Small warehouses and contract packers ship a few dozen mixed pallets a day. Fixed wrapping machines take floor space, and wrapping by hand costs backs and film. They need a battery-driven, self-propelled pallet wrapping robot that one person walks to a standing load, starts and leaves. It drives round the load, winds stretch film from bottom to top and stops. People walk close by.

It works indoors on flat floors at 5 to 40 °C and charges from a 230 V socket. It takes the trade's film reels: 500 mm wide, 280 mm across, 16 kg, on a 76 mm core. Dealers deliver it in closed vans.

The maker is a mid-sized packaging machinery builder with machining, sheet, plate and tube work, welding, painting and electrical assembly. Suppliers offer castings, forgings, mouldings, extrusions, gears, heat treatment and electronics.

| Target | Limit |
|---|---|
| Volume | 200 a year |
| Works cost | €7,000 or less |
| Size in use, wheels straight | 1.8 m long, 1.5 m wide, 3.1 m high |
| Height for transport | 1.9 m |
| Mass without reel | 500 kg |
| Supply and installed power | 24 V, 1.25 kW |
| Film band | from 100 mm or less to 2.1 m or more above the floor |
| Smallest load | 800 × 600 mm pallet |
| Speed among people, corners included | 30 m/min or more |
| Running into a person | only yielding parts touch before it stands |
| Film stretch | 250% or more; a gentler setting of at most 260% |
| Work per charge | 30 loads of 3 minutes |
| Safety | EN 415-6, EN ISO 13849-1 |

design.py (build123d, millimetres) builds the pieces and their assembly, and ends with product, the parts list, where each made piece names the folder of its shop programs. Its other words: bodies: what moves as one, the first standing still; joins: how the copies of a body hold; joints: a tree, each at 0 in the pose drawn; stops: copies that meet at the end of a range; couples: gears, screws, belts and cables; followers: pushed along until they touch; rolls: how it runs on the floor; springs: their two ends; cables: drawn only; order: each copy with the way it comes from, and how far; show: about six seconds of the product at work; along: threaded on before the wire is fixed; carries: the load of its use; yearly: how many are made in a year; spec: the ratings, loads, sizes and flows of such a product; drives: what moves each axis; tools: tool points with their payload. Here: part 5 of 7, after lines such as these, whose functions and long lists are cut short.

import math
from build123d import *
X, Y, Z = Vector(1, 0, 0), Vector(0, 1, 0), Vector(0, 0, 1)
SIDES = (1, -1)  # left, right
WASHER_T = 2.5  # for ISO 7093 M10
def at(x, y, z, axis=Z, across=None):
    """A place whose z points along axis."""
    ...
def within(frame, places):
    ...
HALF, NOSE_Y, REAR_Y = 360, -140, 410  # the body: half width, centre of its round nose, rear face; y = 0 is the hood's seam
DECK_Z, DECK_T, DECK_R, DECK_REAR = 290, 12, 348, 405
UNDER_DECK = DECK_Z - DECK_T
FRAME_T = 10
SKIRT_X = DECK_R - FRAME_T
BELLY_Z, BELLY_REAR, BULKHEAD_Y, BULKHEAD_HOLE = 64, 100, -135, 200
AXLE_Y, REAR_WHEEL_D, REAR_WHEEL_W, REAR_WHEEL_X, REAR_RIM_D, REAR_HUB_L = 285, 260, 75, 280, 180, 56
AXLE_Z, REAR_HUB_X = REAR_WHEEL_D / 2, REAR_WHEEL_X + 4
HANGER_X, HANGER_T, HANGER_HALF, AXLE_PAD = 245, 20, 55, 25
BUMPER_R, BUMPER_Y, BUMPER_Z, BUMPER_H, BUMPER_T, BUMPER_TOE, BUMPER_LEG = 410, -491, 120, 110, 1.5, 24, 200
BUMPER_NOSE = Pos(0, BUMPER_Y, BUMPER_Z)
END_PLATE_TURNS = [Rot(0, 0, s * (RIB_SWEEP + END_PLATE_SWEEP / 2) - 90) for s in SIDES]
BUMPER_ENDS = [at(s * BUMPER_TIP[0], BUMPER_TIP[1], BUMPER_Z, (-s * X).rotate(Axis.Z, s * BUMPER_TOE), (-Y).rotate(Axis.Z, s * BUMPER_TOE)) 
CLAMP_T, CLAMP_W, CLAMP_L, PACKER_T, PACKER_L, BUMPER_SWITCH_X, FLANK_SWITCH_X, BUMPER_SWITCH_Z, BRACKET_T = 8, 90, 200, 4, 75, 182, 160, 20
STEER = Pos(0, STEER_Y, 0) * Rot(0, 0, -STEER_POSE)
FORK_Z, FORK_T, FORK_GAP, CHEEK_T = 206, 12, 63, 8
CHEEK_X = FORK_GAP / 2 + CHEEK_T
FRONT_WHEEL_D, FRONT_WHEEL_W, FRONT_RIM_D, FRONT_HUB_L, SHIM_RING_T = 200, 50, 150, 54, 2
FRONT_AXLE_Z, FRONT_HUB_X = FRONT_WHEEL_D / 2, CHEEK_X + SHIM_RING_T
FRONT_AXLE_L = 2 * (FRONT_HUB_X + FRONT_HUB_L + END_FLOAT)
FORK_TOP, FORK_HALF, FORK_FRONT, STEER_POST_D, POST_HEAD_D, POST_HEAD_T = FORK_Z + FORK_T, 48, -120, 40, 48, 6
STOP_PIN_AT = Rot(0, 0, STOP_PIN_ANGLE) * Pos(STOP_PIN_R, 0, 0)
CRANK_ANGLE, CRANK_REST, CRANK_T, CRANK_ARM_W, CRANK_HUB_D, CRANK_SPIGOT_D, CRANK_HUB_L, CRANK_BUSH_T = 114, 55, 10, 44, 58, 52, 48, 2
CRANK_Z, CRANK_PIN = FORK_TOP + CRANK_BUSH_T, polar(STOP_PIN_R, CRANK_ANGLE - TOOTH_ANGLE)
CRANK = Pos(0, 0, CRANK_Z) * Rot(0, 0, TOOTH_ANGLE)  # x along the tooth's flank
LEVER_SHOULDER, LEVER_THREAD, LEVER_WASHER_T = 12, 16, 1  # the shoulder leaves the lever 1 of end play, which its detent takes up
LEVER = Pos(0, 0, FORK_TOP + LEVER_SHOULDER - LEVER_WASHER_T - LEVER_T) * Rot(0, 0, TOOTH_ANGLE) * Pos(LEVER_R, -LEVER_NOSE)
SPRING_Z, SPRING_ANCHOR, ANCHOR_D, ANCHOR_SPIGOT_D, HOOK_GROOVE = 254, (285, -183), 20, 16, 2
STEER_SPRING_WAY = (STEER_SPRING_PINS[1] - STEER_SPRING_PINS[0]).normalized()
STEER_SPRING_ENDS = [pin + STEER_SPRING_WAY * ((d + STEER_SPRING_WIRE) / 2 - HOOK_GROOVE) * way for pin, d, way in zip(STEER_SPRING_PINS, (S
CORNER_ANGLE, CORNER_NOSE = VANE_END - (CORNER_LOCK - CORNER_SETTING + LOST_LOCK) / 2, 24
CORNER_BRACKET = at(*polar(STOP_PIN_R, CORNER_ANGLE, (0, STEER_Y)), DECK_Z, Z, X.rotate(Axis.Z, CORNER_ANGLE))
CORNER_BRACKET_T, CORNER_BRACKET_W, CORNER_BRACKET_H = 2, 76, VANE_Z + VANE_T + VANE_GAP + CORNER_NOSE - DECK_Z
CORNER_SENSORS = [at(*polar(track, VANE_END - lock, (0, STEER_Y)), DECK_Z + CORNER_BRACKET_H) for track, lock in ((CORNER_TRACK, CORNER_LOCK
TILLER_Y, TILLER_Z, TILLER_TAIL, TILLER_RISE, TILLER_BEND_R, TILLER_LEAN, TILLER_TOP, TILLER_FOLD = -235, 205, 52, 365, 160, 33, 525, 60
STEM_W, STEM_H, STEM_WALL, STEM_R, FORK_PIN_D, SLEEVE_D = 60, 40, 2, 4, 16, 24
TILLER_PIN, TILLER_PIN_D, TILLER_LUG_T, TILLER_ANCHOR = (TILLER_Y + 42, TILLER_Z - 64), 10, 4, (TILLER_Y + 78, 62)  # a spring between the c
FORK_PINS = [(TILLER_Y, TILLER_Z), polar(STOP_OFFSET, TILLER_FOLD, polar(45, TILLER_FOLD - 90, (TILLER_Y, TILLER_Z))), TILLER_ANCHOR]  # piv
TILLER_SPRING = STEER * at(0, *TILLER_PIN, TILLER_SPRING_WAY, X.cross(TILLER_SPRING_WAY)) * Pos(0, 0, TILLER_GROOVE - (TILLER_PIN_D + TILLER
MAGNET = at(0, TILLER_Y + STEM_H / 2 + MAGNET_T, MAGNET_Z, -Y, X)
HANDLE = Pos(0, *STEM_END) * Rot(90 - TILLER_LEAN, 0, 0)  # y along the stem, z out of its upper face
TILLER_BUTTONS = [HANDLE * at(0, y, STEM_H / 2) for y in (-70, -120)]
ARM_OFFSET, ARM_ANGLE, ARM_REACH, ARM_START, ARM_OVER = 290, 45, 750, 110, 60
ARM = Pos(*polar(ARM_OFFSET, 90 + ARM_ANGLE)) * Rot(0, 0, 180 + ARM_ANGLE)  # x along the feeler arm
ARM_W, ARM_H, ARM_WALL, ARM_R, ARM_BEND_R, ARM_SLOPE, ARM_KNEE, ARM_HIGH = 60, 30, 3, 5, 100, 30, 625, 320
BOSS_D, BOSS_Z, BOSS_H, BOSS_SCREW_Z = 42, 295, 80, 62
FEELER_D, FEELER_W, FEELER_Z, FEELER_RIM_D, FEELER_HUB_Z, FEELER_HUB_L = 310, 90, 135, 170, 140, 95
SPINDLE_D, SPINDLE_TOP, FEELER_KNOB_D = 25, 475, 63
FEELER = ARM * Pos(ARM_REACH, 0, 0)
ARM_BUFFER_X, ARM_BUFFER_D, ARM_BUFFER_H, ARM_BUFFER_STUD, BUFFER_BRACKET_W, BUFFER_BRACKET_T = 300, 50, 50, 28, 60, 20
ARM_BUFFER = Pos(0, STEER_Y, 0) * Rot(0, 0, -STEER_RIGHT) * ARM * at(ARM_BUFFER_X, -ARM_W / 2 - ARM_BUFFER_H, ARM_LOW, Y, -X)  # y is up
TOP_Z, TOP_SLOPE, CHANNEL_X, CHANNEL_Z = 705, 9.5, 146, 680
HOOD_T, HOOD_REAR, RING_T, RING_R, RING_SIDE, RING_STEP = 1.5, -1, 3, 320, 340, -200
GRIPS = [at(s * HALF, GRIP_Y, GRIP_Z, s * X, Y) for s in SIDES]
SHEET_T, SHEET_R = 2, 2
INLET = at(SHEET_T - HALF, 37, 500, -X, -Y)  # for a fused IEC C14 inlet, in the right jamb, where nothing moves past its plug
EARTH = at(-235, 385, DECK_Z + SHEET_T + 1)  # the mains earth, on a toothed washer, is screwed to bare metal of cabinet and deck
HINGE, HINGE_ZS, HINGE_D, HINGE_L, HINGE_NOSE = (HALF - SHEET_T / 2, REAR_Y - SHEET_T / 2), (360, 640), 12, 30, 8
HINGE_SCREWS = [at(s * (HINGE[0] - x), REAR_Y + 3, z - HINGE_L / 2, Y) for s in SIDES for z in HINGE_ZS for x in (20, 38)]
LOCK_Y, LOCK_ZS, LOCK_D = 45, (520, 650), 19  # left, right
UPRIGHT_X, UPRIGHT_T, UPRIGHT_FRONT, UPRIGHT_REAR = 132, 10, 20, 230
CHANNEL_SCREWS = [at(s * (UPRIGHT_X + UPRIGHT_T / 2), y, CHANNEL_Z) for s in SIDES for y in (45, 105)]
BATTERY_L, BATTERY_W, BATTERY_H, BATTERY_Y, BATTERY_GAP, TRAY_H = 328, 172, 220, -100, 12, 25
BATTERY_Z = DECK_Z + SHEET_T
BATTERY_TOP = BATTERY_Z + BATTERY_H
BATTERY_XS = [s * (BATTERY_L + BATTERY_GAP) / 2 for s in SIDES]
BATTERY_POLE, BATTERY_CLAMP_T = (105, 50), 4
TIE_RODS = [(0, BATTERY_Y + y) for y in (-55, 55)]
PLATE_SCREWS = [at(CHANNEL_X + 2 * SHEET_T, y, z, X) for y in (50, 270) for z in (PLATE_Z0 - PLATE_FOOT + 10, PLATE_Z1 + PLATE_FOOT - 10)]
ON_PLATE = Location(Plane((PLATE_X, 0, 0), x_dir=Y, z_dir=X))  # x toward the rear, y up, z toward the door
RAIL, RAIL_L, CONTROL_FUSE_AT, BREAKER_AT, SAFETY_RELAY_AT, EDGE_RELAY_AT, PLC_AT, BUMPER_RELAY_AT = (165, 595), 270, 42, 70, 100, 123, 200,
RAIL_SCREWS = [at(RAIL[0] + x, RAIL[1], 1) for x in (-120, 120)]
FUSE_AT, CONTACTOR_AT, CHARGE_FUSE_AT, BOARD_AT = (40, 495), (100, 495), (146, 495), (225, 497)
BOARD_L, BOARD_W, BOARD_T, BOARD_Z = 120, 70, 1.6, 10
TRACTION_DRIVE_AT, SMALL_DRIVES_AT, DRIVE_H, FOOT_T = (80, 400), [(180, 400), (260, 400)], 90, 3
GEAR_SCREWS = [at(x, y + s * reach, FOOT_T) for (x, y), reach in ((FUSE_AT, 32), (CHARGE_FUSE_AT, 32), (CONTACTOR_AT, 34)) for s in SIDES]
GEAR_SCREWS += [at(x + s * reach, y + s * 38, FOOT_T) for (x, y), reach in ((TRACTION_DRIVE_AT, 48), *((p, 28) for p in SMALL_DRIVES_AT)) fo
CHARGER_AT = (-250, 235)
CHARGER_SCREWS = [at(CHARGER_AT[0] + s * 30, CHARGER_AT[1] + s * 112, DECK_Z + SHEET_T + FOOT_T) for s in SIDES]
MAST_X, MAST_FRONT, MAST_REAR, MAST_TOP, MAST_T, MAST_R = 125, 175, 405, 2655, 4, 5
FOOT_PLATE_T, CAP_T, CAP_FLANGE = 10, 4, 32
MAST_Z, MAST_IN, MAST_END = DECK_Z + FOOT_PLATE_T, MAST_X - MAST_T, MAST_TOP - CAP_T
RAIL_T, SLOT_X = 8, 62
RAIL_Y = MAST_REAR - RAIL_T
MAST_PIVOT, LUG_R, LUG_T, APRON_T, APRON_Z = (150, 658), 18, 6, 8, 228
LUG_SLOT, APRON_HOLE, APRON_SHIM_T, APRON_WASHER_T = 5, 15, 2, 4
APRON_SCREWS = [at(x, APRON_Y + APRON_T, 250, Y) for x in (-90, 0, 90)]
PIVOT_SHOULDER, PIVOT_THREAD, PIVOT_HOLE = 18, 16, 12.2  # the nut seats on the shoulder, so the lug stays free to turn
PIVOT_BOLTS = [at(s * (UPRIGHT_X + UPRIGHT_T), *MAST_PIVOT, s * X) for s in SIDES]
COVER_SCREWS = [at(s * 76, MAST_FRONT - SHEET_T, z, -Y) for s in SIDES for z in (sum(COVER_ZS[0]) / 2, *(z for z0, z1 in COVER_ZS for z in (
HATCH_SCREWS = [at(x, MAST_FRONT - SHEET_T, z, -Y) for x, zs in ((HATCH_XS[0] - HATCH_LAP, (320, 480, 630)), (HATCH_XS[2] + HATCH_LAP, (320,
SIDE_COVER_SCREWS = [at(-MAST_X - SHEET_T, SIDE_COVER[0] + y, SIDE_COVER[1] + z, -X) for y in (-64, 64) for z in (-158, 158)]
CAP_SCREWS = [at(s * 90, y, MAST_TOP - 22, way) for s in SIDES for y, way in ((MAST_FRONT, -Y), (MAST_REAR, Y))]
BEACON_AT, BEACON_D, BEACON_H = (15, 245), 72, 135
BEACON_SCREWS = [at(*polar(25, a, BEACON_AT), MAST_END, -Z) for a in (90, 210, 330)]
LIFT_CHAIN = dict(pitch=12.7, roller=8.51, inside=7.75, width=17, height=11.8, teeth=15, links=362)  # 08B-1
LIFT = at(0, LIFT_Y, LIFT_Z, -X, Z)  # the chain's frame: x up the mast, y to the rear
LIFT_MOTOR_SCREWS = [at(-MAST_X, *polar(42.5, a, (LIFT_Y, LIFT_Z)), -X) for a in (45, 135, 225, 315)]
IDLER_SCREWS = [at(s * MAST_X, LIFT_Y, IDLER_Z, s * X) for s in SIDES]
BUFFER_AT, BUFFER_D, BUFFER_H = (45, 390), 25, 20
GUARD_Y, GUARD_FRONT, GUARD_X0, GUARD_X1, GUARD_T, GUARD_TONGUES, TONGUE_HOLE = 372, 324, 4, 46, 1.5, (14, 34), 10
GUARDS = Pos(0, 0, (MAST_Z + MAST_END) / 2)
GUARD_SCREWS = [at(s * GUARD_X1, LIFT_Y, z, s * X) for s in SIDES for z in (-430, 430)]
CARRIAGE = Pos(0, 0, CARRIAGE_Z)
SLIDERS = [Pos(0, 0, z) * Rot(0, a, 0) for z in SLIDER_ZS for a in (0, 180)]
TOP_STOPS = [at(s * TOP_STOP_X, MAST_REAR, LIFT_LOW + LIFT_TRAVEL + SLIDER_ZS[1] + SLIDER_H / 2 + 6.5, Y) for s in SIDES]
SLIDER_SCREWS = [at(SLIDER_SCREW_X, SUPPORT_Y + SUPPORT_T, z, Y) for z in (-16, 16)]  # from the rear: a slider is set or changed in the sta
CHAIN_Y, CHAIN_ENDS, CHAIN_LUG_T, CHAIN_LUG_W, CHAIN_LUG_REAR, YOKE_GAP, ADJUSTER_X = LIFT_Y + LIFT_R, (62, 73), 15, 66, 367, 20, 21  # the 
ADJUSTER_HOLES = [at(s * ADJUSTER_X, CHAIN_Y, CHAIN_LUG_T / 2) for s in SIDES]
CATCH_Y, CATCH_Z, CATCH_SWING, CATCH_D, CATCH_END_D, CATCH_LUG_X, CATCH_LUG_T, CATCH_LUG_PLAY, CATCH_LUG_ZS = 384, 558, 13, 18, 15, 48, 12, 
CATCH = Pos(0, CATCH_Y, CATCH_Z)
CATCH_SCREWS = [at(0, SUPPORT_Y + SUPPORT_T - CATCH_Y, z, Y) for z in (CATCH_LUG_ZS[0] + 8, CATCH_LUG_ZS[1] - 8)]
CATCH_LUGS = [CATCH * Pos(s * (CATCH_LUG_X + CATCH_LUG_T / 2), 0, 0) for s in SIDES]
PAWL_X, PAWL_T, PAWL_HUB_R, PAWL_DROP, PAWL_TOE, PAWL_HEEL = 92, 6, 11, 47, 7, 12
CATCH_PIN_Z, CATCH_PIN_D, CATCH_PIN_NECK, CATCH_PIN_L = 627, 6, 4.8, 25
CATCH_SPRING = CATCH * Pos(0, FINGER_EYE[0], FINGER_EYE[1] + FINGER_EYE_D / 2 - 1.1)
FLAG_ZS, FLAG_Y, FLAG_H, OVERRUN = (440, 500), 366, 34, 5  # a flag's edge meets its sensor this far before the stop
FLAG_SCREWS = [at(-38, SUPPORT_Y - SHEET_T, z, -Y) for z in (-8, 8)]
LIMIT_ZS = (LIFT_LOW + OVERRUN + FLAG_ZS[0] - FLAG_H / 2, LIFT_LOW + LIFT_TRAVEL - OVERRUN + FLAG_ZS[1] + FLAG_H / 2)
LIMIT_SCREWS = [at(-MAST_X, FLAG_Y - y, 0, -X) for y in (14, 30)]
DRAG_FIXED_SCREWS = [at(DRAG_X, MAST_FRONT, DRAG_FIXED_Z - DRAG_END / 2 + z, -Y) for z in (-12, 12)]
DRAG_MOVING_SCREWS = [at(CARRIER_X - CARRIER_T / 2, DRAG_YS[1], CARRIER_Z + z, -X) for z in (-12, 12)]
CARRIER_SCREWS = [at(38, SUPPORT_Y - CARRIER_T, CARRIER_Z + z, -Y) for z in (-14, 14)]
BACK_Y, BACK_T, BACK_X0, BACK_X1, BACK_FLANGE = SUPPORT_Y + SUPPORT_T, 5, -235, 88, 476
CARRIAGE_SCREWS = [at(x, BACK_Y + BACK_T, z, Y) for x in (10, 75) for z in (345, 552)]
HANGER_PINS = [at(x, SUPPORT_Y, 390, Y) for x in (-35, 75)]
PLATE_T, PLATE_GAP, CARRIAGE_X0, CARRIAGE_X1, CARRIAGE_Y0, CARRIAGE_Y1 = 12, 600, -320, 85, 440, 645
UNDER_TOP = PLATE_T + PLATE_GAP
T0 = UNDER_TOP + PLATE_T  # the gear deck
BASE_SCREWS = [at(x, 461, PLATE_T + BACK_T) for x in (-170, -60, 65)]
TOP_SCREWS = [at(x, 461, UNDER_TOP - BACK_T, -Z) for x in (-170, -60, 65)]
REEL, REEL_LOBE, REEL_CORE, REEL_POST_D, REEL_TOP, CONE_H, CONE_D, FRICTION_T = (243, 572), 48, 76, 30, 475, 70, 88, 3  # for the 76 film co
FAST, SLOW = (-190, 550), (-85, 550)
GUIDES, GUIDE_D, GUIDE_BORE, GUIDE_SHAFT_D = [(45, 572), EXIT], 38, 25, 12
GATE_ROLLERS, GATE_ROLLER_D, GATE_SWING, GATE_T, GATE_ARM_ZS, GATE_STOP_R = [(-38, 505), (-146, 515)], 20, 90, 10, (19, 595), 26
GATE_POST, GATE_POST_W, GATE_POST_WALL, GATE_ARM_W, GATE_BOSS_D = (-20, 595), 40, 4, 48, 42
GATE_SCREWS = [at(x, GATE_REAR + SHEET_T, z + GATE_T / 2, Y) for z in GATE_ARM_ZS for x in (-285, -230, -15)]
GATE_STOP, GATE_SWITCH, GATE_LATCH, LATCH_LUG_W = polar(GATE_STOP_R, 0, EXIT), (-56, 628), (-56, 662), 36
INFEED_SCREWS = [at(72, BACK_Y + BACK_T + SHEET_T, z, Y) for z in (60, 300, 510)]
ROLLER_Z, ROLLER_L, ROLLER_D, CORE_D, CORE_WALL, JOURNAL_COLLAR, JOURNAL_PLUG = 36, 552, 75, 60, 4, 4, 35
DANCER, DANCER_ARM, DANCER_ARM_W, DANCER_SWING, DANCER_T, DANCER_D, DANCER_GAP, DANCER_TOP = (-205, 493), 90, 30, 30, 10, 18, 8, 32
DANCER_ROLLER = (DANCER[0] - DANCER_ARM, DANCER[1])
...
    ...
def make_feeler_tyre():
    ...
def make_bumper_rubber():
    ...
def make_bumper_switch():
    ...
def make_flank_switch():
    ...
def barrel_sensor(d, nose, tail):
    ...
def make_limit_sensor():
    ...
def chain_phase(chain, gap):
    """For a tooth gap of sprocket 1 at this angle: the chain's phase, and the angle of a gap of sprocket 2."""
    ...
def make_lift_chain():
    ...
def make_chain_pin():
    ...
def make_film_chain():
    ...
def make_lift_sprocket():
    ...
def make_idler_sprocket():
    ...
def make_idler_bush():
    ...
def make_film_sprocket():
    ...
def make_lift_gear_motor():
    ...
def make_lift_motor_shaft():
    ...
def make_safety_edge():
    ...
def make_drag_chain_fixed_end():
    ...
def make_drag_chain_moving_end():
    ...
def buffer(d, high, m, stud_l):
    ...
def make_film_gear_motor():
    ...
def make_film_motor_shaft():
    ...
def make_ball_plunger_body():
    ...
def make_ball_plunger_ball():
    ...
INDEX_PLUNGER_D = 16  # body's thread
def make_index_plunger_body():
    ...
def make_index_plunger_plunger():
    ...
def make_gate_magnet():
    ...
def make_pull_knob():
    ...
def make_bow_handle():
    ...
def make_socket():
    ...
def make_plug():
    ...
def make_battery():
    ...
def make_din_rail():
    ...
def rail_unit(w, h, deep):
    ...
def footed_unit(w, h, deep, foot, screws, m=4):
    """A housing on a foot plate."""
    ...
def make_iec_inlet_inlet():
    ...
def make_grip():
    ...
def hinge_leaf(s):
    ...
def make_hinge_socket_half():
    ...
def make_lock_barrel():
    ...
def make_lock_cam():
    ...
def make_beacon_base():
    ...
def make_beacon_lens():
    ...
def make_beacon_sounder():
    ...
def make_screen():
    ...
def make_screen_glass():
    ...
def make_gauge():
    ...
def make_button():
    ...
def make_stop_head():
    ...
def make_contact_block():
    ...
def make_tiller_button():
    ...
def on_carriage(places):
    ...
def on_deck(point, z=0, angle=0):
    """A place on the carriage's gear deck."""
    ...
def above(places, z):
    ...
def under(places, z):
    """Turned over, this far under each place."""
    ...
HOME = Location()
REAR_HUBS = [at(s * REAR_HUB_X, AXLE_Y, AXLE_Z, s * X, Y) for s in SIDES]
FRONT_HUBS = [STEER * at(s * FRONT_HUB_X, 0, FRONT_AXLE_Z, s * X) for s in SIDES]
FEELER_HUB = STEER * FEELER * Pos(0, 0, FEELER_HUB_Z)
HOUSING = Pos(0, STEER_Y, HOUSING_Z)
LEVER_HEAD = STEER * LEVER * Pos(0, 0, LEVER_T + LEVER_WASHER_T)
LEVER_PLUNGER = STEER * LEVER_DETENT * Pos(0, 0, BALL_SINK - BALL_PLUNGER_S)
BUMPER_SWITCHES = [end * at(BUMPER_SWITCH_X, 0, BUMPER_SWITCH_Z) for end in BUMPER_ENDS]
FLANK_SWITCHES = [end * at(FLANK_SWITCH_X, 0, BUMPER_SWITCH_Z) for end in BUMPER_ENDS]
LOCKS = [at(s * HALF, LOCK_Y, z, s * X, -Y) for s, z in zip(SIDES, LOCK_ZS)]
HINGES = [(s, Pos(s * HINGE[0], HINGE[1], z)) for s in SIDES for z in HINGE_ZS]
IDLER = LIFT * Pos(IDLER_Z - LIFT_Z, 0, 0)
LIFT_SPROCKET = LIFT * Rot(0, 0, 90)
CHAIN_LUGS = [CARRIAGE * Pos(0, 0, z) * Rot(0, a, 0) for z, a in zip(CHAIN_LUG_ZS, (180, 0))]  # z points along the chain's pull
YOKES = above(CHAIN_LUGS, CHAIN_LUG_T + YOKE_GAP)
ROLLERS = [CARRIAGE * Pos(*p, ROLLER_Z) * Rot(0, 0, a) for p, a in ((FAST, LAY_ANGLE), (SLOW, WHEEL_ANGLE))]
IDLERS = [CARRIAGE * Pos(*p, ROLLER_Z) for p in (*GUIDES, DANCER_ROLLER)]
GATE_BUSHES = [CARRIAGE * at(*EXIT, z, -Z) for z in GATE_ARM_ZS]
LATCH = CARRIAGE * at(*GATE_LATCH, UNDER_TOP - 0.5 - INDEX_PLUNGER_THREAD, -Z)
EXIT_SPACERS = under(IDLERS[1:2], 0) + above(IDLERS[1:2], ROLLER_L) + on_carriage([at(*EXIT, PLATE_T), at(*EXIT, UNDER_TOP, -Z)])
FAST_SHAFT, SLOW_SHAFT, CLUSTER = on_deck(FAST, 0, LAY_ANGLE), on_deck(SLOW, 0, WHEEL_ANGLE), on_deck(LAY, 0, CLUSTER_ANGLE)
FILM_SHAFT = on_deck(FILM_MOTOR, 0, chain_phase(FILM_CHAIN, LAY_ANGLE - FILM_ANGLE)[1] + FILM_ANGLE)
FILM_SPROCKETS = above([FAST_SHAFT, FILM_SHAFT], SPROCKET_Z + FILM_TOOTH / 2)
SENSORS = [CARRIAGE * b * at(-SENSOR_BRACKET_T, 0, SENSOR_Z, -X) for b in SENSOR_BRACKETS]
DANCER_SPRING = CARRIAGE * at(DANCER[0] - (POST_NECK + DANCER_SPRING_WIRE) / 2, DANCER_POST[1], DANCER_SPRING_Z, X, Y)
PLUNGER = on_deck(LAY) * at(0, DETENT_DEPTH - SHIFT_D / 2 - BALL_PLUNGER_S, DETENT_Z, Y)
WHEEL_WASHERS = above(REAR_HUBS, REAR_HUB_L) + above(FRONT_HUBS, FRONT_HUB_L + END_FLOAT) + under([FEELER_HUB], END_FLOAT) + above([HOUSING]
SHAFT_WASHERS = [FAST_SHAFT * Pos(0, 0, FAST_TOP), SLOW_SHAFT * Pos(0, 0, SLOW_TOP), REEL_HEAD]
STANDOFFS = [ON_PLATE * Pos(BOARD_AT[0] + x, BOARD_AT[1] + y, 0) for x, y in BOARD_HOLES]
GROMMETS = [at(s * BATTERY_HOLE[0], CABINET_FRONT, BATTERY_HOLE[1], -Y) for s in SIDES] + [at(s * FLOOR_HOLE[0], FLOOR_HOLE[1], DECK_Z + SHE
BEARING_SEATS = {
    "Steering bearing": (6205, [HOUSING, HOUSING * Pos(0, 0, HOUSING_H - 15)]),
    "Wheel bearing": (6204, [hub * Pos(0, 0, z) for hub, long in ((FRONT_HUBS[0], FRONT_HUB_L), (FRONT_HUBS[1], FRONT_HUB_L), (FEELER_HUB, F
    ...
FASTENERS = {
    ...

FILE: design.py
    "Wall nut": ("CLINCH M5", under(HINGE_SCREWS[:4], 3 + SHEET_T) + under(PLATE_SCREWS, 2 * SHEET_T) + under(HINGE_SCREWS[4:], 3 + SHEET_T)),
    "Earth screw": ("ISO4762 M6x12", above([EARTH], 0.8)),
    "Channel screw": ("ISO7380 M4x10", CHANNEL_SCREWS),
    "Tie rod": ("ROD M8x265", [at(*p, BATTERY_TOP + 18) for p in TIE_RODS]),
    "Tie rod nut": ("ISO7040 M8", [at(*p, z, way) for z, way in ((BATTERY_TOP + BATTERY_CLAMP_T, Z), (UNDER_DECK, -Z)) for p in TIE_RODS]),
    "Plate screw": ("ISO4762 M5x6", PLATE_SCREWS),
    "Rail screw": ("ISO7380 M4x6", within(ON_PLATE, RAIL_SCREWS)),
    "Gear screw": ("ISO4762 M4x8", within(ON_PLATE, GEAR_SCREWS)),
    "Board screw": ("ISO4762 M3x6", above(STANDOFFS, BOARD_Z + BOARD_T)),
    "Plate nut": ("CLINCH M4", under(within(ON_PLATE, RAIL_SCREWS), 1 + SHEET_T) + under(within(ON_PLATE, GEAR_SCREWS), FOOT_T + SHEET_T)),
    "Standoff nut": ("CLINCH M3", under(STANDOFFS, SHEET_T)),
    "Charger screw": ("ISO4762 M5x16", CHARGER_SCREWS),
    "Pivot nut": ("ISO7040 M10", under(PIVOT_BOLTS, PIVOT_SHOULDER)),
    "Apron screw": ("ISO4017 M10x25", above(APRON_SCREWS, APRON_WASHER_T)),
    "Guard screw": ("ISO7380 M6x10", within(GUARDS, GUARD_SCREWS)),
    "Drag chain screw": ("ISO10642 M5x12", DRAG_FIXED_SCREWS),
    "Carrier screw": ("ISO7380 M5x12", on_carriage(DRAG_MOVING_SCREWS)),
    "Cover screw": ("ISO7380 M4x6", COVER_SCREWS + SIDE_COVER_SCREWS + HATCH_SCREWS),
    "Front cap screw": ("ISO7380 M4x8", CAP_SCREWS[::2]),
    "Rear cap screw": ("ISO7380 M4x12", CAP_SCREWS[1::2]),
    "Beacon screw": ("ISO4762 M4x12", BEACON_SCREWS),
    "Lift motor screw": ("ISO4762 M8x25", LIFT_MOTOR_SCREWS),
    "Idler screw": ("ISO7380 M10x20", IDLER_SCREWS),
    "Stop screw": ("ISO4762 M8x10", TOP_STOPS),
    "Limit screw": ("ISO7380 M4x12", [Pos(0, 0, z) * p for z in LIMIT_ZS for p in LIMIT_SCREWS]),
    "Sprocket set screw": ("ISO4026 M6x10", [p * at(0, bore / 2 + 10, 15, Y) for p, bore in ((LIFT_SPROCKET, 20), *((q, 17) for q in FILM_SPROCKETS))]),
    "Fixing screw": ("ISO4762 M4x6", FIXING_SCREWS),
    "Box screw": ("ISO7380 M4x6", BOX_SCREWS),
    "Box nut": ("CLINCH M4", under(BOX_SCREWS, 2 * SHEET_T)),
    "Screen screw": ("ISO4762 M4x8", within(PANEL, SCREEN_SCREWS)),
    "Slider screw": ("ISO10642 M6x50", on_carriage([slider * p for slider in SLIDERS for p in SLIDER_SCREWS])),
    "Support screw": ("ISO4762 M5x8", on_carriage([Pos(0, 0, z) * p for z in FLAG_ZS for p in FLAG_SCREWS] + CARRIER_SCREWS)),
    "Adjuster screw": ("ISO4017 M8x60", [yoke * p for yoke in YOKES for p in ADJUSTER_HOLES]),
    "Adjuster nut": ("ISO4032 M8", under([yoke * p for yoke in YOKES for p in ADJUSTER_HOLES], CHAIN_LUG_T)),
    "Catch screw": ("ISO10642 M6x20", on_carriage([lug * p for lug in CATCH_LUGS for p in CATCH_SCREWS])),
    "Hanger pin": ("ISO2338 10x20", on_carriage(HANGER_PINS)),
    "Carriage screw": ("ISO4762 M6x12", on_carriage(CARRIAGE_SCREWS)),
    "Infeed screw": ("ISO4762 M5x6", on_carriage(INFEED_SCREWS)),
    "Base screw": ("ISO4762 M8x16", on_carriage(BASE_SCREWS)),
    "Top screw": ("ISO4762 M8x16", on_carriage(TOP_SCREWS)),
    "Guide screw": ("ISO4762 M6x25", on_carriage([at(*p, z, way) for z, way in ((0, -Z), (T0, Z)) for p in GUIDES])),
    "Dancer roller screw": ("ISO7380 M6x20", on_carriage([at(*DANCER_ROLLER, DANCER_ARM_ZS[0], -Z), at(*DANCER_ROLLER, DANCER_ARM_ZS[1] + DANCER_T)])),
    "Dancer stop": ("ISO2338 10x30", [on_deck(p, -30) for p in DANCER_STOPS]),
    "Gate stop": ("ISO2338 10x30", [CARRIAGE * Pos(*GATE_STOP, 0)]),
    "Gate screw": ("ISO7380 M4x10", on_carriage(GATE_SCREWS)),
    "Pillar screw": ("ISO4762 M6x25", on_carriage([at(*p, UNDER_TOP, -Z) for p in PILLARS])),
    "Bridge screw": ("ISO10642 M6x25", [on_deck(p, BRIDGE_Z + BRIDGE_T) for p in PILLARS]),
    "Shaft screw": ("ISO7380 M8x16", above(SHAFT_WASHERS, 2)),
    "Sensor bracket screw": ("ISO4762 M5x10", on_carriage([b * p for b in SENSOR_BRACKETS for p in SENSOR_SCREWS])),
    "Mount screw": ("ISO4762 M6x12", on_carriage(MOUNT_SCREWS)),
    "Film motor screw": ("ISO4762 M6x12", on_carriage(FILM_MOTOR_SCREWS)),
    "Handle screw": ("ISO4762 M6x10", on_carriage(COVER_HANDLE)),
    "Gear cover screw": ("ISO7380 M5x12", [on_deck(COVER_LOCK, GEAR_COVER_H)]),
    "Reel post screw": ("ISO4017 M10x30", [CARRIAGE * at(*REEL, 0, -Z)]),
}


def copies(places, piece):
    return [place * piece for place in places]


def fitted(name):
    return copies(FASTENERS[name][1], standard(FASTENERS[name][0]))


def rings(name, which):
    return copies(BEARING_SEATS[name][1], which(BEARING_SEATS[name][0]))


def either_side(x):
    return [Pos(s * x, 0, 0) for s in SIDES]


if __name__ == "__main__":
    assembly = Compound(children=[
        HOME * make_deck(),  # Deck-1
        Pos(0, NOSE_Y, 0) * make_rim(),  # Rim-1
        Pos(SKIRT_X + FRAME_T / 2, 0, 0) * make_left_skirt(),  # Left skirt-1
        Pos(-SKIRT_X - FRAME_T / 2, 0, 0) * make_right_skirt(),  # Right skirt-1
        HOME * make_belly_plate(),  # Belly plate-1
        HOME * make_bulkhead(),  # Bulkhead-1
        *copies([at(s * BULKHEAD_HOLE, BULKHEAD_Y, BUMPER_Z, -Y) for s in SIDES], grommet(FRAME_T)),  # Bulkhead grommet
        HOME * make_rear_plate(),  # Rear plate-1
        *copies(either_side(HANGER_X), make_axle_hanger()),  # Axle hanger
        *copies(either_side(UPRIGHT_X + UPRIGHT_T / 2), make_mast_upright()),  # Mast upright
        HOME * make_mast_rest(),  # Mast rest-1
        ARM_BUFFER * make_buffer_bracket(),  # Buffer bracket-1
        ARM_BUFFER * buffer(ARM_BUFFER_D, ARM_BUFFER_H, 10, ARM_BUFFER_STUD),  # Steering buffer-1
        Pos(0, AXLE_Y, AXLE_Z) * make_transaxle(),  # Transaxle-1
        *copies(REAR_HUBS, make_half_shaft()),  # Half shaft
        *copies([hub * key_place(25, 4, 28) for hub in REAR_HUBS], parallel_key(8, 7, 40)),  # Wheel key
        *copies(REAR_HUBS, make_rear_wheel_centre()),  # Rear wheel centre
        *copies(REAR_HUBS, make_rear_tyre()),  # Rear tyre
        *copies(WHEEL_WASHERS, ring(30, 10.5, 0, WASHER_T)),  # End washer
        *copies(BUMPER_ENDS, make_bumper_bracket()),  # Bumper bracket
        HOME * make_bumper_strip(),  # Bumper strip-1
        BUMPER_NOSE * make_bumper_rubber(),  # Bumper rubber-1
        *copies(within(BUMPER_NOSE, END_PLATE_TURNS), make_bumper_end_plate()),  # Bumper end plate
        *copies(BUMPER_ENDS, make_bumper_packer()),  # Bumper packer
        *copies(BUMPER_ENDS, make_bumper_clamp()),  # Bumper clamp
        *copies(BUMPER_SWITCHES, make_bumper_switch()),  # Bumper switch
        *copies(FLANK_SWITCHES, make_flank_switch()),  # Flank switch
        *copies(above(BUMPER_SWITCHES + FLANK_SWITCHES, PACKER_T + CLAMP_T + 3 - BUMPER_SWITCH_Z) + above(CORNER_SENSORS, -CORNER_BRACKET_T), lock_nut(12)),  # Switch nut
        HOUSING * make_steering_housing(),  # Steering housing-1
        *rings("Steering bearing", inner_ring),  # Steering bearing inner ring
        *rings("Steering bearing", outer_ring),  # Steering bearing outer ring
        STEER * Pos(0, 0, FORK_Z) * make_steering_post(),  # Steering post-1
        STEER * STOP_PIN_AT * Pos(0, 0, FORK_Z) * make_stop_pin(),  # Stop pin-1
        STEER * make_corner_vane(),  # Corner vane-1
        STEER * make_fork_plate(),  # Fork plate-1
        *copies(within(STEER, either_side(CHEEK_X - CHEEK_T / 2)), make_fork_cheek()),  # Fork cheek
        *copies([STEER * at(-FORK_GAP / 2, *p, X) for p in FORK_PINS], make_fork_pin()),  # Fork pin
        STEER * MAGNET * make_stop_bar(),  # Stop bar-1
        STEER * MAGNET * make_tiller_magnet(),  # Tiller magnet-1
        STEER * at(-FRONT_AXLE_L / 2, 0, FRONT_AXLE_Z, X) * make_front_axle(),  # Front axle-1
        *copies([*FRONT_HUBS, FEELER_HUB * Pos(0, 0, FEELER_HUB_L + SHIM_RING_T)], ring(28, 20.1, -SHIM_RING_T, 0)),  # Shim ring
        *copies(FRONT_HUBS, make_front_wheel_centre()),  # Front wheel centre
        *copies(FRONT_HUBS, make_front_tyre()),  # Front tyre
        *rings("Wheel bearing", inner_ring),  # Wheel bearing inner ring
        *rings("Wheel bearing", outer_ring),  # Wheel bearing outer ring
        STEER * CRANK * make_spring_crank(),  # Spring crank-1
        STEER * CRANK * make_crank_hub(),  # Crank hub-1
        STEER * CRANK * Pos(*CRANK_PIN) * make_crank_pin(),  # Crank pin-1
        *copies(within(STEER * CRANK, [at(0, 0, 0, -Z), at(0, 0, CRANK_HUB_L)]), flanged_bush(STEER_POST_D, 20, CRANK_BUSH_T)),  # Crank bush
        Pos(*SPRING_ANCHOR, UNDER_DECK) * make_spring_anchor(),  # Spring anchor-1
        STEER * LEVER * make_release_lever(),  # Release lever-1
        LEVER_HEAD * ring(18, 12.1, -LEVER_WASHER_T, 0),  # Lever washer-1
        LEVER_HEAD * shoulder_screw(LEVER_SHOULDER, LEVER_THREAD),  # Shoulder screw-1
        at(*STEER_SPRING_ENDS[0], STEER_SPRING_WAY, Z.cross(STEER_SPRING_WAY)) * make_steering_spring(),  # Steering spring-1
        CORNER_BRACKET * make_corner_bracket(),  # Corner bracket-1
        CORNER_SENSORS[0] * barrel_sensor(12, CORNER_NOSE, 25),  # Corner sensor-1
        CORNER_SENSORS[1] * barrel_sensor(12, CORNER_NOSE, 25),  # Lock sensor-1
        STEER * make_tiller_stem(),  # Tiller stem-1
        STEER * at(-STEM_W / 2, TILLER_Y, TILLER_Z, X) * make_tiller_sleeve(),  # Tiller sleeve-1
        *copies(within(STEER, either_side(STEM_W / 2 - STEM_WALL - TILLER_LUG_T / 2)), make_tiller_lug()),  # Tiller lug
        STEER * at(STEM_WALL - STEM_W / 2, *TILLER_PIN, X) * make_tiller_pin(),  # Tiller pin-1
        TILLER_SPRING * make_tiller_spring(),  # Tiller spring-1
        *copies([STEER * HANDLE * Rot(0, a, 0) for a in (0, 180)], make_tiller_loop()),  # Tiller loop
        *copies([STEER * at(s * STEM_W / 2, TILLER_Y, TILLER_Z, s * X) for s in SIDES], flanged_bush(FORK_PIN_D, 12)),  # Tiller bush
        *copies(within(STEER, TILLER_BUTTONS), make_tiller_button()),  # Tiller button
        STEER * HANDLE * at(0, 0, 0, Y, X) * tube_plug(STEM_W, STEM_H, STEM_WALL, STEM_R),  # Tiller plug-1
        STEER * ARM * make_feeler_arm(),  # Feeler arm-1
        STEER * ARM * make_feeler_root(),  # Feeler root-1
        STEER * ARM * at(ARM_REACH + ARM_OVER, 0, ARM_HIGH, X, Y) * tube_plug(ARM_W, ARM_H, ARM_WALL, ARM_R),  # Arm plug-1
        STEER * FEELER * Pos(0, 0, BOSS_Z) * Rot(0, 0, 180) * make_feeler_boss(),  # Feeler boss-1
        STEER * FEELER * at(-SPINDLE_D / 2 - 16, 0, BOSS_Z + BOSS_SCREW_Z, -X) * star_knob(32, 16, 8, 16),  # Clamp screw-1
        FEELER_HUB * make_feeler_spindle(),  # Feeler spindle-1
        STEER * FEELER * Pos(0, 0, SPINDLE_TOP) * star_knob(FEELER_KNOB_D, 30, 10, 20),  # Feeler knob-1
        FEELER_HUB * make_feeler_rim(),  # Feeler rim-1
        FEELER_HUB * make_feeler_tyre(),  # Feeler tyre-1
        HOME * make_hood_skirt(),  # Hood skirt-1
        HOME * make_hood_top(),  # Hood top-1
        HOME * make_hood_channel(),  # Hood channel-1
        *copies(either_side(CHANNEL_X + HOOD_T / 2), make_hood_cheek()),  # Hood cheek
        HOME * make_hood_ring(),  # Hood ring-1
        *copies(GRIPS, make_grip()),  # Hood grip
        HOME * make_left_cabinet_wall(),  # Left cabinet wall-1
        HOME * make_right_cabinet_wall(),  # Right cabinet wall-1
        *copies(either_side((HALF + CHANNEL_X) / 2), make_cabinet_roof()),  # Cabinet roof
        *copies([HOME, Pos(0, 0, 2 * DECK_Z + SHEET_T) * Rot(0, 180, 0)], make_cabinet_floor()),  # Cabinet floor
        Pos(HINGE[0], 0, 0) * make_cabinet_door(),  # Cabinet door-1
        Pos(-HINGE[0], 0, 0) * make_right_cabinet_door(),  # Right cabinet door-1
        *copies([p for s, p in HINGES[:2]], hinge_leaf(1)),  # Left hinge leaf
        *copies([p for s, p in HINGES[2:]], hinge_leaf(-1)),  # Right hinge leaf
        *copies([p * Rot(0, 0, -90) for s, p in HINGES], make_hinge_socket_half()),  # Hinge socket half
        *copies(LOCKS, make_lock_barrel()),  # Lock barrel
        *copies(LOCKS, make_lock_cam()),  # Lock cam
        *copies(above(LOCKS, -SHEET_T), lock_nut(LOCK_D)),  # Lock nut
        *copies(GROMMETS, grommet(SHEET_T)),  # Grommet
        HOME * make_channel_floor(),  # Channel floor-1
        HOME * make_battery_tray(),  # Battery tray-1

        *copies([Pos(x, BATTERY_Y, BATTERY_Z) for x in BATTERY_XS], make_battery()),  # Battery
        HOME * make_battery_clamp(),  # Battery clamp-1
        HOME * make_mounting_plate(),  # Mounting plate-1
        ON_PLATE * Pos(*RAIL) * make_din_rail(),  # DIN rail-1
        ON_PLATE * Pos(BREAKER_AT, RAIL[1]) * rail_unit(36, 80, 70),  # Main breaker-1
        ON_PLATE * Pos(CONTROL_FUSE_AT, RAIL[1]) * rail_unit(17.5, 80, 60),  # Control fuse-1
        ON_PLATE * Pos(SAFETY_RELAY_AT, RAIL[1]) * rail_unit(22.5, 90, 75),  # Safety relay-1
        ON_PLATE * Pos(EDGE_RELAY_AT, RAIL[1]) * rail_unit(22.5, 90, 75),  # Edge relay-1
        ON_PLATE * Pos(BUMPER_RELAY_AT, RAIL[1]) * rail_unit(22.5, 90, 75),  # Bumper relay-1
        ON_PLATE * Pos(PLC_AT, RAIL[1]) * rail_unit(130, 90, 75),  # PLC-1
        ON_PLATE * Pos(*FUSE_AT) * footed_unit(26, 50, 30, (26, 76), [(0, -32), (0, 32)]),  # Main fuse-1
        ON_PLATE * Pos(*CHARGE_FUSE_AT) * footed_unit(26, 50, 30, (26, 76), [(0, -32), (0, 32)]),  # Charge fuse-1
        ON_PLATE * Pos(*CONTACTOR_AT) * footed_unit(56, 54, 70, (56, 80), [(0, -34), (0, 34)]),  # Contactor-1
        ON_PLATE * Pos(*TRACTION_DRIVE_AT) * footed_unit(110, 64, 48, (110, DRIVE_H), [(-48, -38), (48, 38)]),  # Traction drive-1
        *copies([ON_PLATE * Pos(*p) for p in SMALL_DRIVES_AT], footed_unit(70, 64, 40, (70, DRIVE_H), [(-28, -38), (28, 38)])),  # Motor drive
        *copies(STANDOFFS, make_standoff()),  # Standoff
        ON_PLATE * Pos(*BOARD_AT, BOARD_Z) * make_interface_board(),  # Interface board-1
        Pos(*CHARGER_AT, DECK_Z + SHEET_T) * footed_unit(120, 205, 70, (120, 240), [(-30, -112), (30, 112)], 5),  # Charger-1
        INLET * make_iec_inlet_inlet(),  # Mains inlet-1
        EARTH * ring(11, 6.4, -1, 0),  # Earth washer-1
        EARTH * Rot(0, 0, 180) * make_ring_terminal_terminal(),  # Earth terminal-1
        EARTH * Rot(0, 0, 180) * make_ring_terminal_sleeve(),  # Earth sleeve-1
        HOME * make_mast(),  # Mast-1
        HOME * make_mast_side(),  # Mast side-1
        *copies([Pos(0, RAIL_Y + RAIL_T / 2, 0) * Rot(0, 0, a) for a in (0, 180)], make_mast_rail()),  # Mast rail
        HOME * make_mast_foot(),  # Mast foot-1
        HOME * make_mast_doubler(),  # Mast doubler-1
        *copies([GUARDS * Rot(0, a, 0) for a in (0, 180)], make_chain_guard()),  # Chain guard
        *copies(under(within(GUARDS, GUARD_SCREWS[:2]), GUARD_T), make_guard_tie()),  # Guard tie
        HOME * make_mast_apron(),  # Mast apron-1
        HOME * make_apron_shim(),  # Apron shim-1
        *copies(APRON_SCREWS, ring(28, 10.5, 0, APRON_WASHER_T)),  # Apron washer
        *copies(either_side(MAST_X + LUG_T / 2), make_mast_lug()),  # Mast lug
        *copies(PIVOT_BOLTS, shoulder_screw(PIVOT_SHOULDER, PIVOT_THREAD)),  # Pivot bolt
        HOME * make_mast_cap(),  # Mast cap-1
        HOME * make_front_cover(),  # Front cover-1
        HOME * make_idler_cover(),  # Idler cover-1
        HOME * make_side_cover(),  # Side cover-1
        HOME * make_motor_hatch(),  # Motor hatch-1
        *copies(MAST_GROMMETS, grommet(MAST_T)),  # Mast grommet
        Pos(*BEACON_AT, MAST_TOP) * make_beacon_base(),  # Beacon base-1
        Pos(*BEACON_AT, MAST_TOP) * make_beacon_lens(),  # Beacon lens-1
        Pos(*BEACON_AT, MAST_TOP) * make_beacon_sounder(),  # Beacon sounder-1
        LIFT * make_lift_gear_motor(),  # Lift gear motor-1
        LIFT_SPROCKET * make_lift_motor_shaft(),  # Lift motor shaft-1
        LIFT_SPROCKET * key_place(20, 3.5, 10) * parallel_key(6, 6, 20),  # Lift key-1
        LIFT_SPROCKET * make_lift_sprocket(),  # Lift sprocket-1
        LIFT * make_lift_chain(),  # Lift chain-1
        IDLER * make_idler_shaft(),  # Idler shaft-1
        IDLER * make_idler_spacer(),  # Idler spacer-1
        IDLER * make_idler_bush(),  # Idler bush-1
        IDLER * Rot(0, 0, chain_phase(LIFT_CHAIN, 90)[1]) * make_idler_sprocket(),  # Idler sprocket-1
        *copies([Pos(0, 0, z) for z in LIMIT_ZS], make_limit_sensor()),  # Limit sensor
        Pos(*BUFFER_AT, MAST_Z) * buffer(BUFFER_D, BUFFER_H, 6, FOOT_PLATE_T),  # Buffer-1
        CARRIAGE * make_support(),  # Support-1
        CARRIAGE * make_lift_blade(),  # Lift blade-1
        *copies(CHAIN_LUGS, make_chain_lug()),  # Chain lug
        *copies(YOKES, make_chain_yoke()),  # Chain yoke
        *copies([yoke * at(0, CHAIN_Y, 0, X) for yoke in YOKES], make_chain_pin()),  # Chain pin
        CARRIAGE * CATCH * at(0, 0, 0, X) * make_catch_shaft(),  # Catch shaft-1
        CARRIAGE * CATCH * make_catch_finger(),  # Catch finger-1
        *copies(on_carriage([CATCH * side * Rot(-CATCH_SWING, 0, 0) for side in either_side(PAWL_X)]), make_catch_pawl()),  # Catch pawl
        *copies(on_carriage(CATCH_LUGS), make_catch_lug()),  # Catch lug
        CARRIAGE * CATCH_SPRING * make_catch_spring(),  # Catch spring-1
        CARRIAGE * at(0, BACK_Y, CATCH_PIN_Z, -Y) * make_catch_spring_pin(),  # Catch spring pin-1
        *copies(on_carriage(SLIDERS), make_slider()),  # Slider
        *copies(on_carriage(SLIDERS), make_slider_shim()),  # Slider shim
        *copies(on_carriage(SLIDERS), make_slider_nut()),  # Slider nut
        *copies(on_carriage([Pos(0, 0, z) for z in FLAG_ZS]), make_sensing_plate()),  # Sensing plate
        CARRIAGE * make_carrier_bracket(),  # Carrier bracket-1
        HOME * make_drag_chain_fixed_end(),  # Drag chain fixed end-1
        CARRIAGE * make_drag_chain_moving_end(),  # Drag chain moving end-1
        CARRIAGE * make_carriage_back(),  # Carriage back-1
        CARRIAGE * make_nip_guard(),  # Nip guard-1
        CARRIAGE * make_infeed_guard(),  # Infeed guard-1
        CARRIAGE * make_carriage_base(),  # Carriage base-1
        CARRIAGE * make_safety_edge(),  # Safety edge-1
        CARRIAGE * make_carriage_top(),  # Carriage top-1
        *rings("Roller bearing", inner_ring),  # Roller bearing inner ring
        *rings("Roller bearing", outer_ring),  # Roller bearing outer ring
        *copies(ROLLERS, make_roller_core()),  # Roller core
        *copies(ROLLERS, make_roller_facing()),  # Roller facing
        *copies(under(ROLLERS, 0), make_lower_journal()),  # Lower journal
        ROLLERS[0] * Pos(0, 0, ROLLER_L) * make_fast_journal(),  # Fast journal-1
        ROLLERS[1] * Pos(0, 0, ROLLER_L) * make_slow_journal(),  # Slow journal-1
        FAST_SHAFT * key_place(17, 3, FAST_TOP - 3 - FAST_KEY / 2) * parallel_key(5, 5, FAST_KEY),  # Long key-1
        *copies([SLOW_SHAFT * key_place(17, 3, SLOW_TOP - 3 - SLOW_KEY / 2), FILM_SHAFT * key_place(17, 3, SPROCKET_Z + 1.5 + SLOW_KEY / 2)], parallel_key(5, 5, SLOW_KEY)),  # Short key
        FAST_SHAFT * make_sprocket_spacer(),  # Sprocket spacer-1
        *copies(FILM_SPROCKETS, make_film_sprocket()),  # Film sprocket
        on_deck(FAST, SPROCKET_Z + FILM_TOOTH / 2, FILM_ANGLE) * make_film_chain(),  # Film chain-1
        FAST_SHAFT * make_fixed_gear_42(),  # Fixed gear 42-1
        FAST_SHAFT * make_fixed_gear_46(),  # Fixed gear 46-1
        SLOW_SHAFT * make_wheel_spacer(),  # Wheel spacer-1
        SLOW_SHAFT * at(0, 0, SLOW_TOP, -Z, X) * make_roller_wheel(),  # Roller wheel-1
        *copies(SHAFT_WASHERS, ring(24, 8.4, 0, 2)),  # Shaft washer
        CLUSTER * make_sliding_pinion(),  # Sliding pinion-1
        CLUSTER * key_place(CLUSTER_HUB, 4, MESH_Z + 1 + CLUSTER_KEY / 2) * parallel_key(8, 7, CLUSTER_KEY),  # Cluster key-1
        CLUSTER * make_sliding_gear_42(),  # Sliding gear 42-1
        CLUSTER * make_sliding_gear_38(),  # Sliding gear 38-1
        *copies([CLUSTER * at(0, 0, PINION_Z, -Z), CLUSTER * at(0, 0, CLUSTER_TOP), CARRIAGE * at(*DANCER, PLATE_T), *GATE_BUSHES], flanged_bush(12, 12)),  # Plain bush
        CARRIAGE * at(*DANCER, UNDER_TOP, -Z) * flanged_bush(DANCER_JOURNALS[1], 12),  # Dancer bush-1
        on_deck(LAY) * make_positioning_shaft(),  # Positioning shaft-1
        *copies([on_deck(LAY, z) for z in SHIFT_CLIPS], make_external_circlip_ring()),  # Circlip
        on_deck(LAY, SHIFT_TOP) * make_pull_knob(),  # Pull knob-1
        *copies([on_deck(p) for p in PILLARS], make_bridge_pillar()),  # Bridge pillar
        on_deck((0, 0)) * make_shift_bridge(),  # Shift bridge-1
        *copies([PLUNGER, LEVER_PLUNGER], make_ball_plunger_body()),  # Ball plunger
        *copies([PLUNGER, LEVER_PLUNGER], make_ball_plunger_ball()),  # Plunger ball
        CARRIAGE * make_motor_mount(),  # Motor mount-1
        on_deck(FILM_MOTOR, MOUNT_H) * make_film_gear_motor(),  # Film gear motor-1
        FILM_SHAFT * make_film_motor_shaft(),  # Film motor shaft-1
        on_deck(MOTOR_LEAD, MOUNT_H) * make_cable_gland(),  # Cable gland-1
        on_deck(MOTOR_LEAD, MOUNT_H - MOUNT_T) * lock_nut(12),  # Gland nut-1
        CARRIAGE * SOCKET * make_socket(),  # Carriage socket-1
        CARRIAGE * SOCKET * Pos(0, 0, -MOUNT_T) * lock_nut(20),  # Socket nut-1
        CARRIAGE * SOCKET * make_plug(),  # Carriage plug-1
        CARRIAGE * make_gear_cover(),  # Gear cover-1
        *copies([on_deck(p, GEAR_COVER_H) for p in COVER_WINGS], make_wing_screw()),  # Wing screw
        on_deck((0, CARRIAGE_Y1), 60) * make_bow_handle(),  # Bow handle-1
        *copies(IDLERS, make_guide_roller()),  # Guide roller
        *rings("Guide bearing", inner_ring),  # Guide bearing inner ring
        *rings("Guide bearing", outer_ring),  # Guide bearing outer ring
        *copies(on_carriage([Pos(*p, PLATE_T) for p in GUIDES]), make_guide_shaft()),  # Guide shaft
        *copies(under(IDLERS[:1], 0) + above(IDLERS[:1], ROLLER_L), make_guide_spacer()),  # Guide spacer
        CARRIAGE * Pos(*DANCER_ROLLER, DANCER_ARM_ZS[0] + DANCER_T) * make_dancer_roller_shaft(),  # Dancer roller shaft-1
        *copies(under(IDLERS[2:], 0) + above(IDLERS[2:], ROLLER_L) + EXIT_SPACERS, make_dancer_spacer()),  # Dancer spacer
        CARRIAGE * make_lower_gate_arm(),  # Lower gate arm-1
        CARRIAGE * make_upper_gate_arm(),  # Upper gate arm-1
        CARRIAGE * Pos(*GATE_POST, GATE_ARM_ZS[0] + GATE_T) * make_gate_post(),  # Gate post-1
        CARRIAGE * make_gate_panel(),  # Gate panel-1
        *copies(on_carriage([Pos(*p) for p in GATE_ROLLERS]), make_gate_roller()),  # Gate roller
        *rings("Gate bearing", inner_ring),  # Gate bearing inner ring
        *rings("Gate bearing", outer_ring),  # Gate bearing outer ring
        LATCH * make_index_plunger_body(),  # Latch body-1
        LATCH * make_index_plunger_plunger(),  # Latch pin-1
        CARRIAGE * Pos(*GATE_LATCH, GATE_ARM_ZS[1]) * lock_nut(INDEX_PLUNGER_D),  # Latch nut-1
        CARRIAGE * Pos(*GATE_SWITCH, GATE_ARM_ZS[1]) * make_gate_magnet(),  # Gate magnet-1
        on_deck(GATE_SWITCH) * barrel_sensor(18, PLATE_T + 4, 20),  # Gate switch-1
        CARRIAGE * Pos(*DANCER, 0) * make_dancer_shaft(),  # Dancer shaft-1
        *copies(on_carriage([Pos(*DANCER, z) for z in DANCER_ARM_ZS]), make_dancer_arm()),  # Dancer arm
        on_deck(DANCER, CAM_Z) * make_dancer_cam(),  # Dancer cam-1
        *copies(on_carriage([Pos(*DANCER, z) * ARM_PIN * Pos(0, 0, ARM_PIN_L / 2) for z in DANCER_ARM_ZS]), spring_pin(ARM_PIN_L)),  # Arm pin
        on_deck(DANCER, CAM_Z) * CAM_PIN * Pos(0, 0, CAM_PIN_L / 2) * spring_pin(CAM_PIN_L),  # Cam pin-1
        CARRIAGE * Pos(DANCER[0], DANCER_POST[1], DANCER_SPRING_Z) * make_cam_post(),  # Cam post-1
        CARRIAGE * Pos(*DANCER_POST, DANCER_SPRING_Z) * make_spring_post(),  # Spring post-1
        DANCER_SPRING * make_dancer_spring(),  # Dancer spring-1
        *copies(on_carriage(SENSOR_BRACKETS), make_sensor_bracket()),  # Sensor bracket
        SENSORS[0] * barrel_sensor(18, 28, 26),  # Dancer sensor-1
        SENSORS[1] * barrel_sensor(18, 60, 14),  # Photocell-1
        *copies(above(SENSORS, -SENSOR_BRACKET_T), lock_nut(18)),  # Sensor nut
        CARRIAGE * Pos(*REEL, PLATE_T) * make_reel_post(),  # Reel post-1
        CARRIAGE * Pos(*REEL, PLATE_T) * make_friction_disc(),  # Friction disc-1
        CARRIAGE * Pos(*REEL, CONE_Z) * make_reel_cone(),  # Reel cone-1
        CARRIAGE * Pos(*REEL, REEL_TOP - BUSH_H) * make_reel_bush(),  # Reel bush-1
        HOME * make_fixing_plate(),  # Fixing plate-1
        HOME * make_control_box(),  # Control box-1
        *copies([Pos(0, 0, z) for z in (BOX_Z, BOX_Z + BOX_H - SHEET_T)], make_box_end()),  # Box end
        PANEL * SCREEN * make_screen(),  # Touch screen-1
        PANEL * SCREEN * make_screen_glass(),  # Screen glass-1
        PANEL * GAUGE * make_gauge(),  # Battery gauge-1
        PANEL * GAUGE * ring(62, GAUGE_D, -SHEET_T - 8, -SHEET_T),  # Gauge ring-1
        PANEL * BUTTONS["Power switch"] * make_button(),  # Power switch-1
        PANEL * BUTTONS["Reset button"] * make_button(),  # Reset button-1
        PANEL * BUTTONS["Start button"] * make_button(),  # Start button-1
        PANEL * BUTTONS["Stop button"] * make_button(),  # Stop button-1
        PANEL * BUTTONS["Running lamp"] * make_button(),  # Running lamp-1
        PANEL * E_STOP * ring(60, 22.2, 0, 1),  # Stop legend disc-1
        PANEL * E_STOP * Pos(0, 0, 1) * make_stop_head(),  # Emergency stop-1
        *copies(within(PANEL, [*BUTTONS.values(), E_STOP]), make_contact_block()),  # Contact block
        *fitted("Axle screw"),  # Axle screw
        *fitted("End screw"),  # End screw
        *fitted("Bumper screw"),  # Bumper screw
        *fitted("Rubber screw"),  # Rubber screw
        *fitted("Rubber nut"),  # Rubber nut
        *fitted("Housing screw"),  # Housing screw
        *fitted("Lever stop"),  # Lever stop
        *fitted("Vane screw"),  # Vane screw
        *fitted("Hood pin"),  # Hood pin
        *fitted("Corner bracket screw"),  # Corner bracket screw
        *fitted("Fork screw"),  # Fork screw
        *fitted("Magnet screw"),  # Magnet screw
        *fitted("Feeler screw"),  # Feeler screw
        *fitted("Cabinet screw"),  # Cabinet screw
        *fitted("Hinge screw"),  # Hinge screw
        *fitted("Wall nut"),  # Wall nut
        *fitted("Earth screw"),  # Earth screw
        *fitted("Channel screw"),  # Channel screw
        *fitted("Tie rod"),  # Tie rod
        *fitted("Tie rod nut"),  # Tie rod nut
        *fitted("Plate screw"),  # Plate screw
        *fitted("Rail screw"),  # Rail screw
        *fitted("Gear screw"),  # Gear screw
        *fitted("Board screw"),  # Board screw
        *fitted("Plate nut"),  # Plate nut
        *fitted("Standoff nut"),  # Standoff nut
        *fitted("Charger screw"),  # Charger screw
        *fitted("Pivot nut"),  # Pivot nut
        *fitted("Apron screw"),  # Apron screw
        *fitted("Guard screw"),  # Guard screw
        *fitted("Drag chain screw"),  # Drag chain screw
        *fitted("Carrier screw"),  # Carrier screw
        *fitted("Cover screw"),  # Cover screw
        *fitted("Front cap screw"),  # Front cap screw
        *fitted("Rear cap screw"),  # Rear cap screw
        *fitted("Beacon screw"),  # Beacon screw
        *fitted("Lift motor screw"),  # Lift motor screw
        *fitted("Idler screw"),  # Idler screw
        *fitted("Stop screw"),  # Stop screw
        *fitted("Limit screw"),  # Limit screw
        *fitted("Sprocket set screw"),  # Sprocket set screw
        *fitted("Fixing screw"),  # Fixing screw
        *fitted("Box screw"),  # Box screw
        *fitted("Box nut"),  # Box nut
        *fitted("Screen screw"),  # Screen screw
        *fitted("Slider screw"),  # Slider screw
        *fitted("Support screw"),  # Support screw
        *fitted("Adjuster screw"),  # Adjuster screw
        *fitted("Adjuster nut"),  # Adjuster nut
        *fitted("Catch screw"),  # Catch screw
        *fitted("Hanger pin"),  # Hanger pin
        *fitted("Carriage screw"),  # Carriage screw
        *fitted("Infeed screw"),  # Infeed screw
        *fitted("Base screw"),  # Base screw
        *fitted("Top screw"),  # Top screw
        *fitted("Guide screw"),  # Guide screw
        *fitted("Dancer roller screw"),  # Dancer roller screw
        *fitted("Dancer stop"),  # Dancer stop
        *fitted("Gate stop"),  # Gate stop
        *fitted("Gate screw"),  # Gate screw
        *fitted("Pillar screw"),  # Pillar screw
        *fitted("Bridge screw"),  # Bridge screw
        *fitted("Shaft screw"),  # Shaft screw
        *fitted("Sensor bracket screw"),  # Sensor bracket screw
        *fitted("Mount screw"),  # Mount screw
        *fitted("Film motor screw"),  # Film motor screw
        *fitted("Handle screw"),  # Handle screw
        *fitted("Gear cover screw"),  # Gear cover screw
        *fitted("Reel post screw"),  # Reel post screw
    ])


# ================================================================ the product
RED, GREY, BLACK = "#e5372f paint", "#3f464e paint", "#26272a paint"
S235, S355, DC01, C45, ALLOY, FREE = "mild steel S235", "structural steel S355", "steel DC01", "steel C45", "alloy steel 42CrMo4", "free-cutting steel 11SMnPb30"
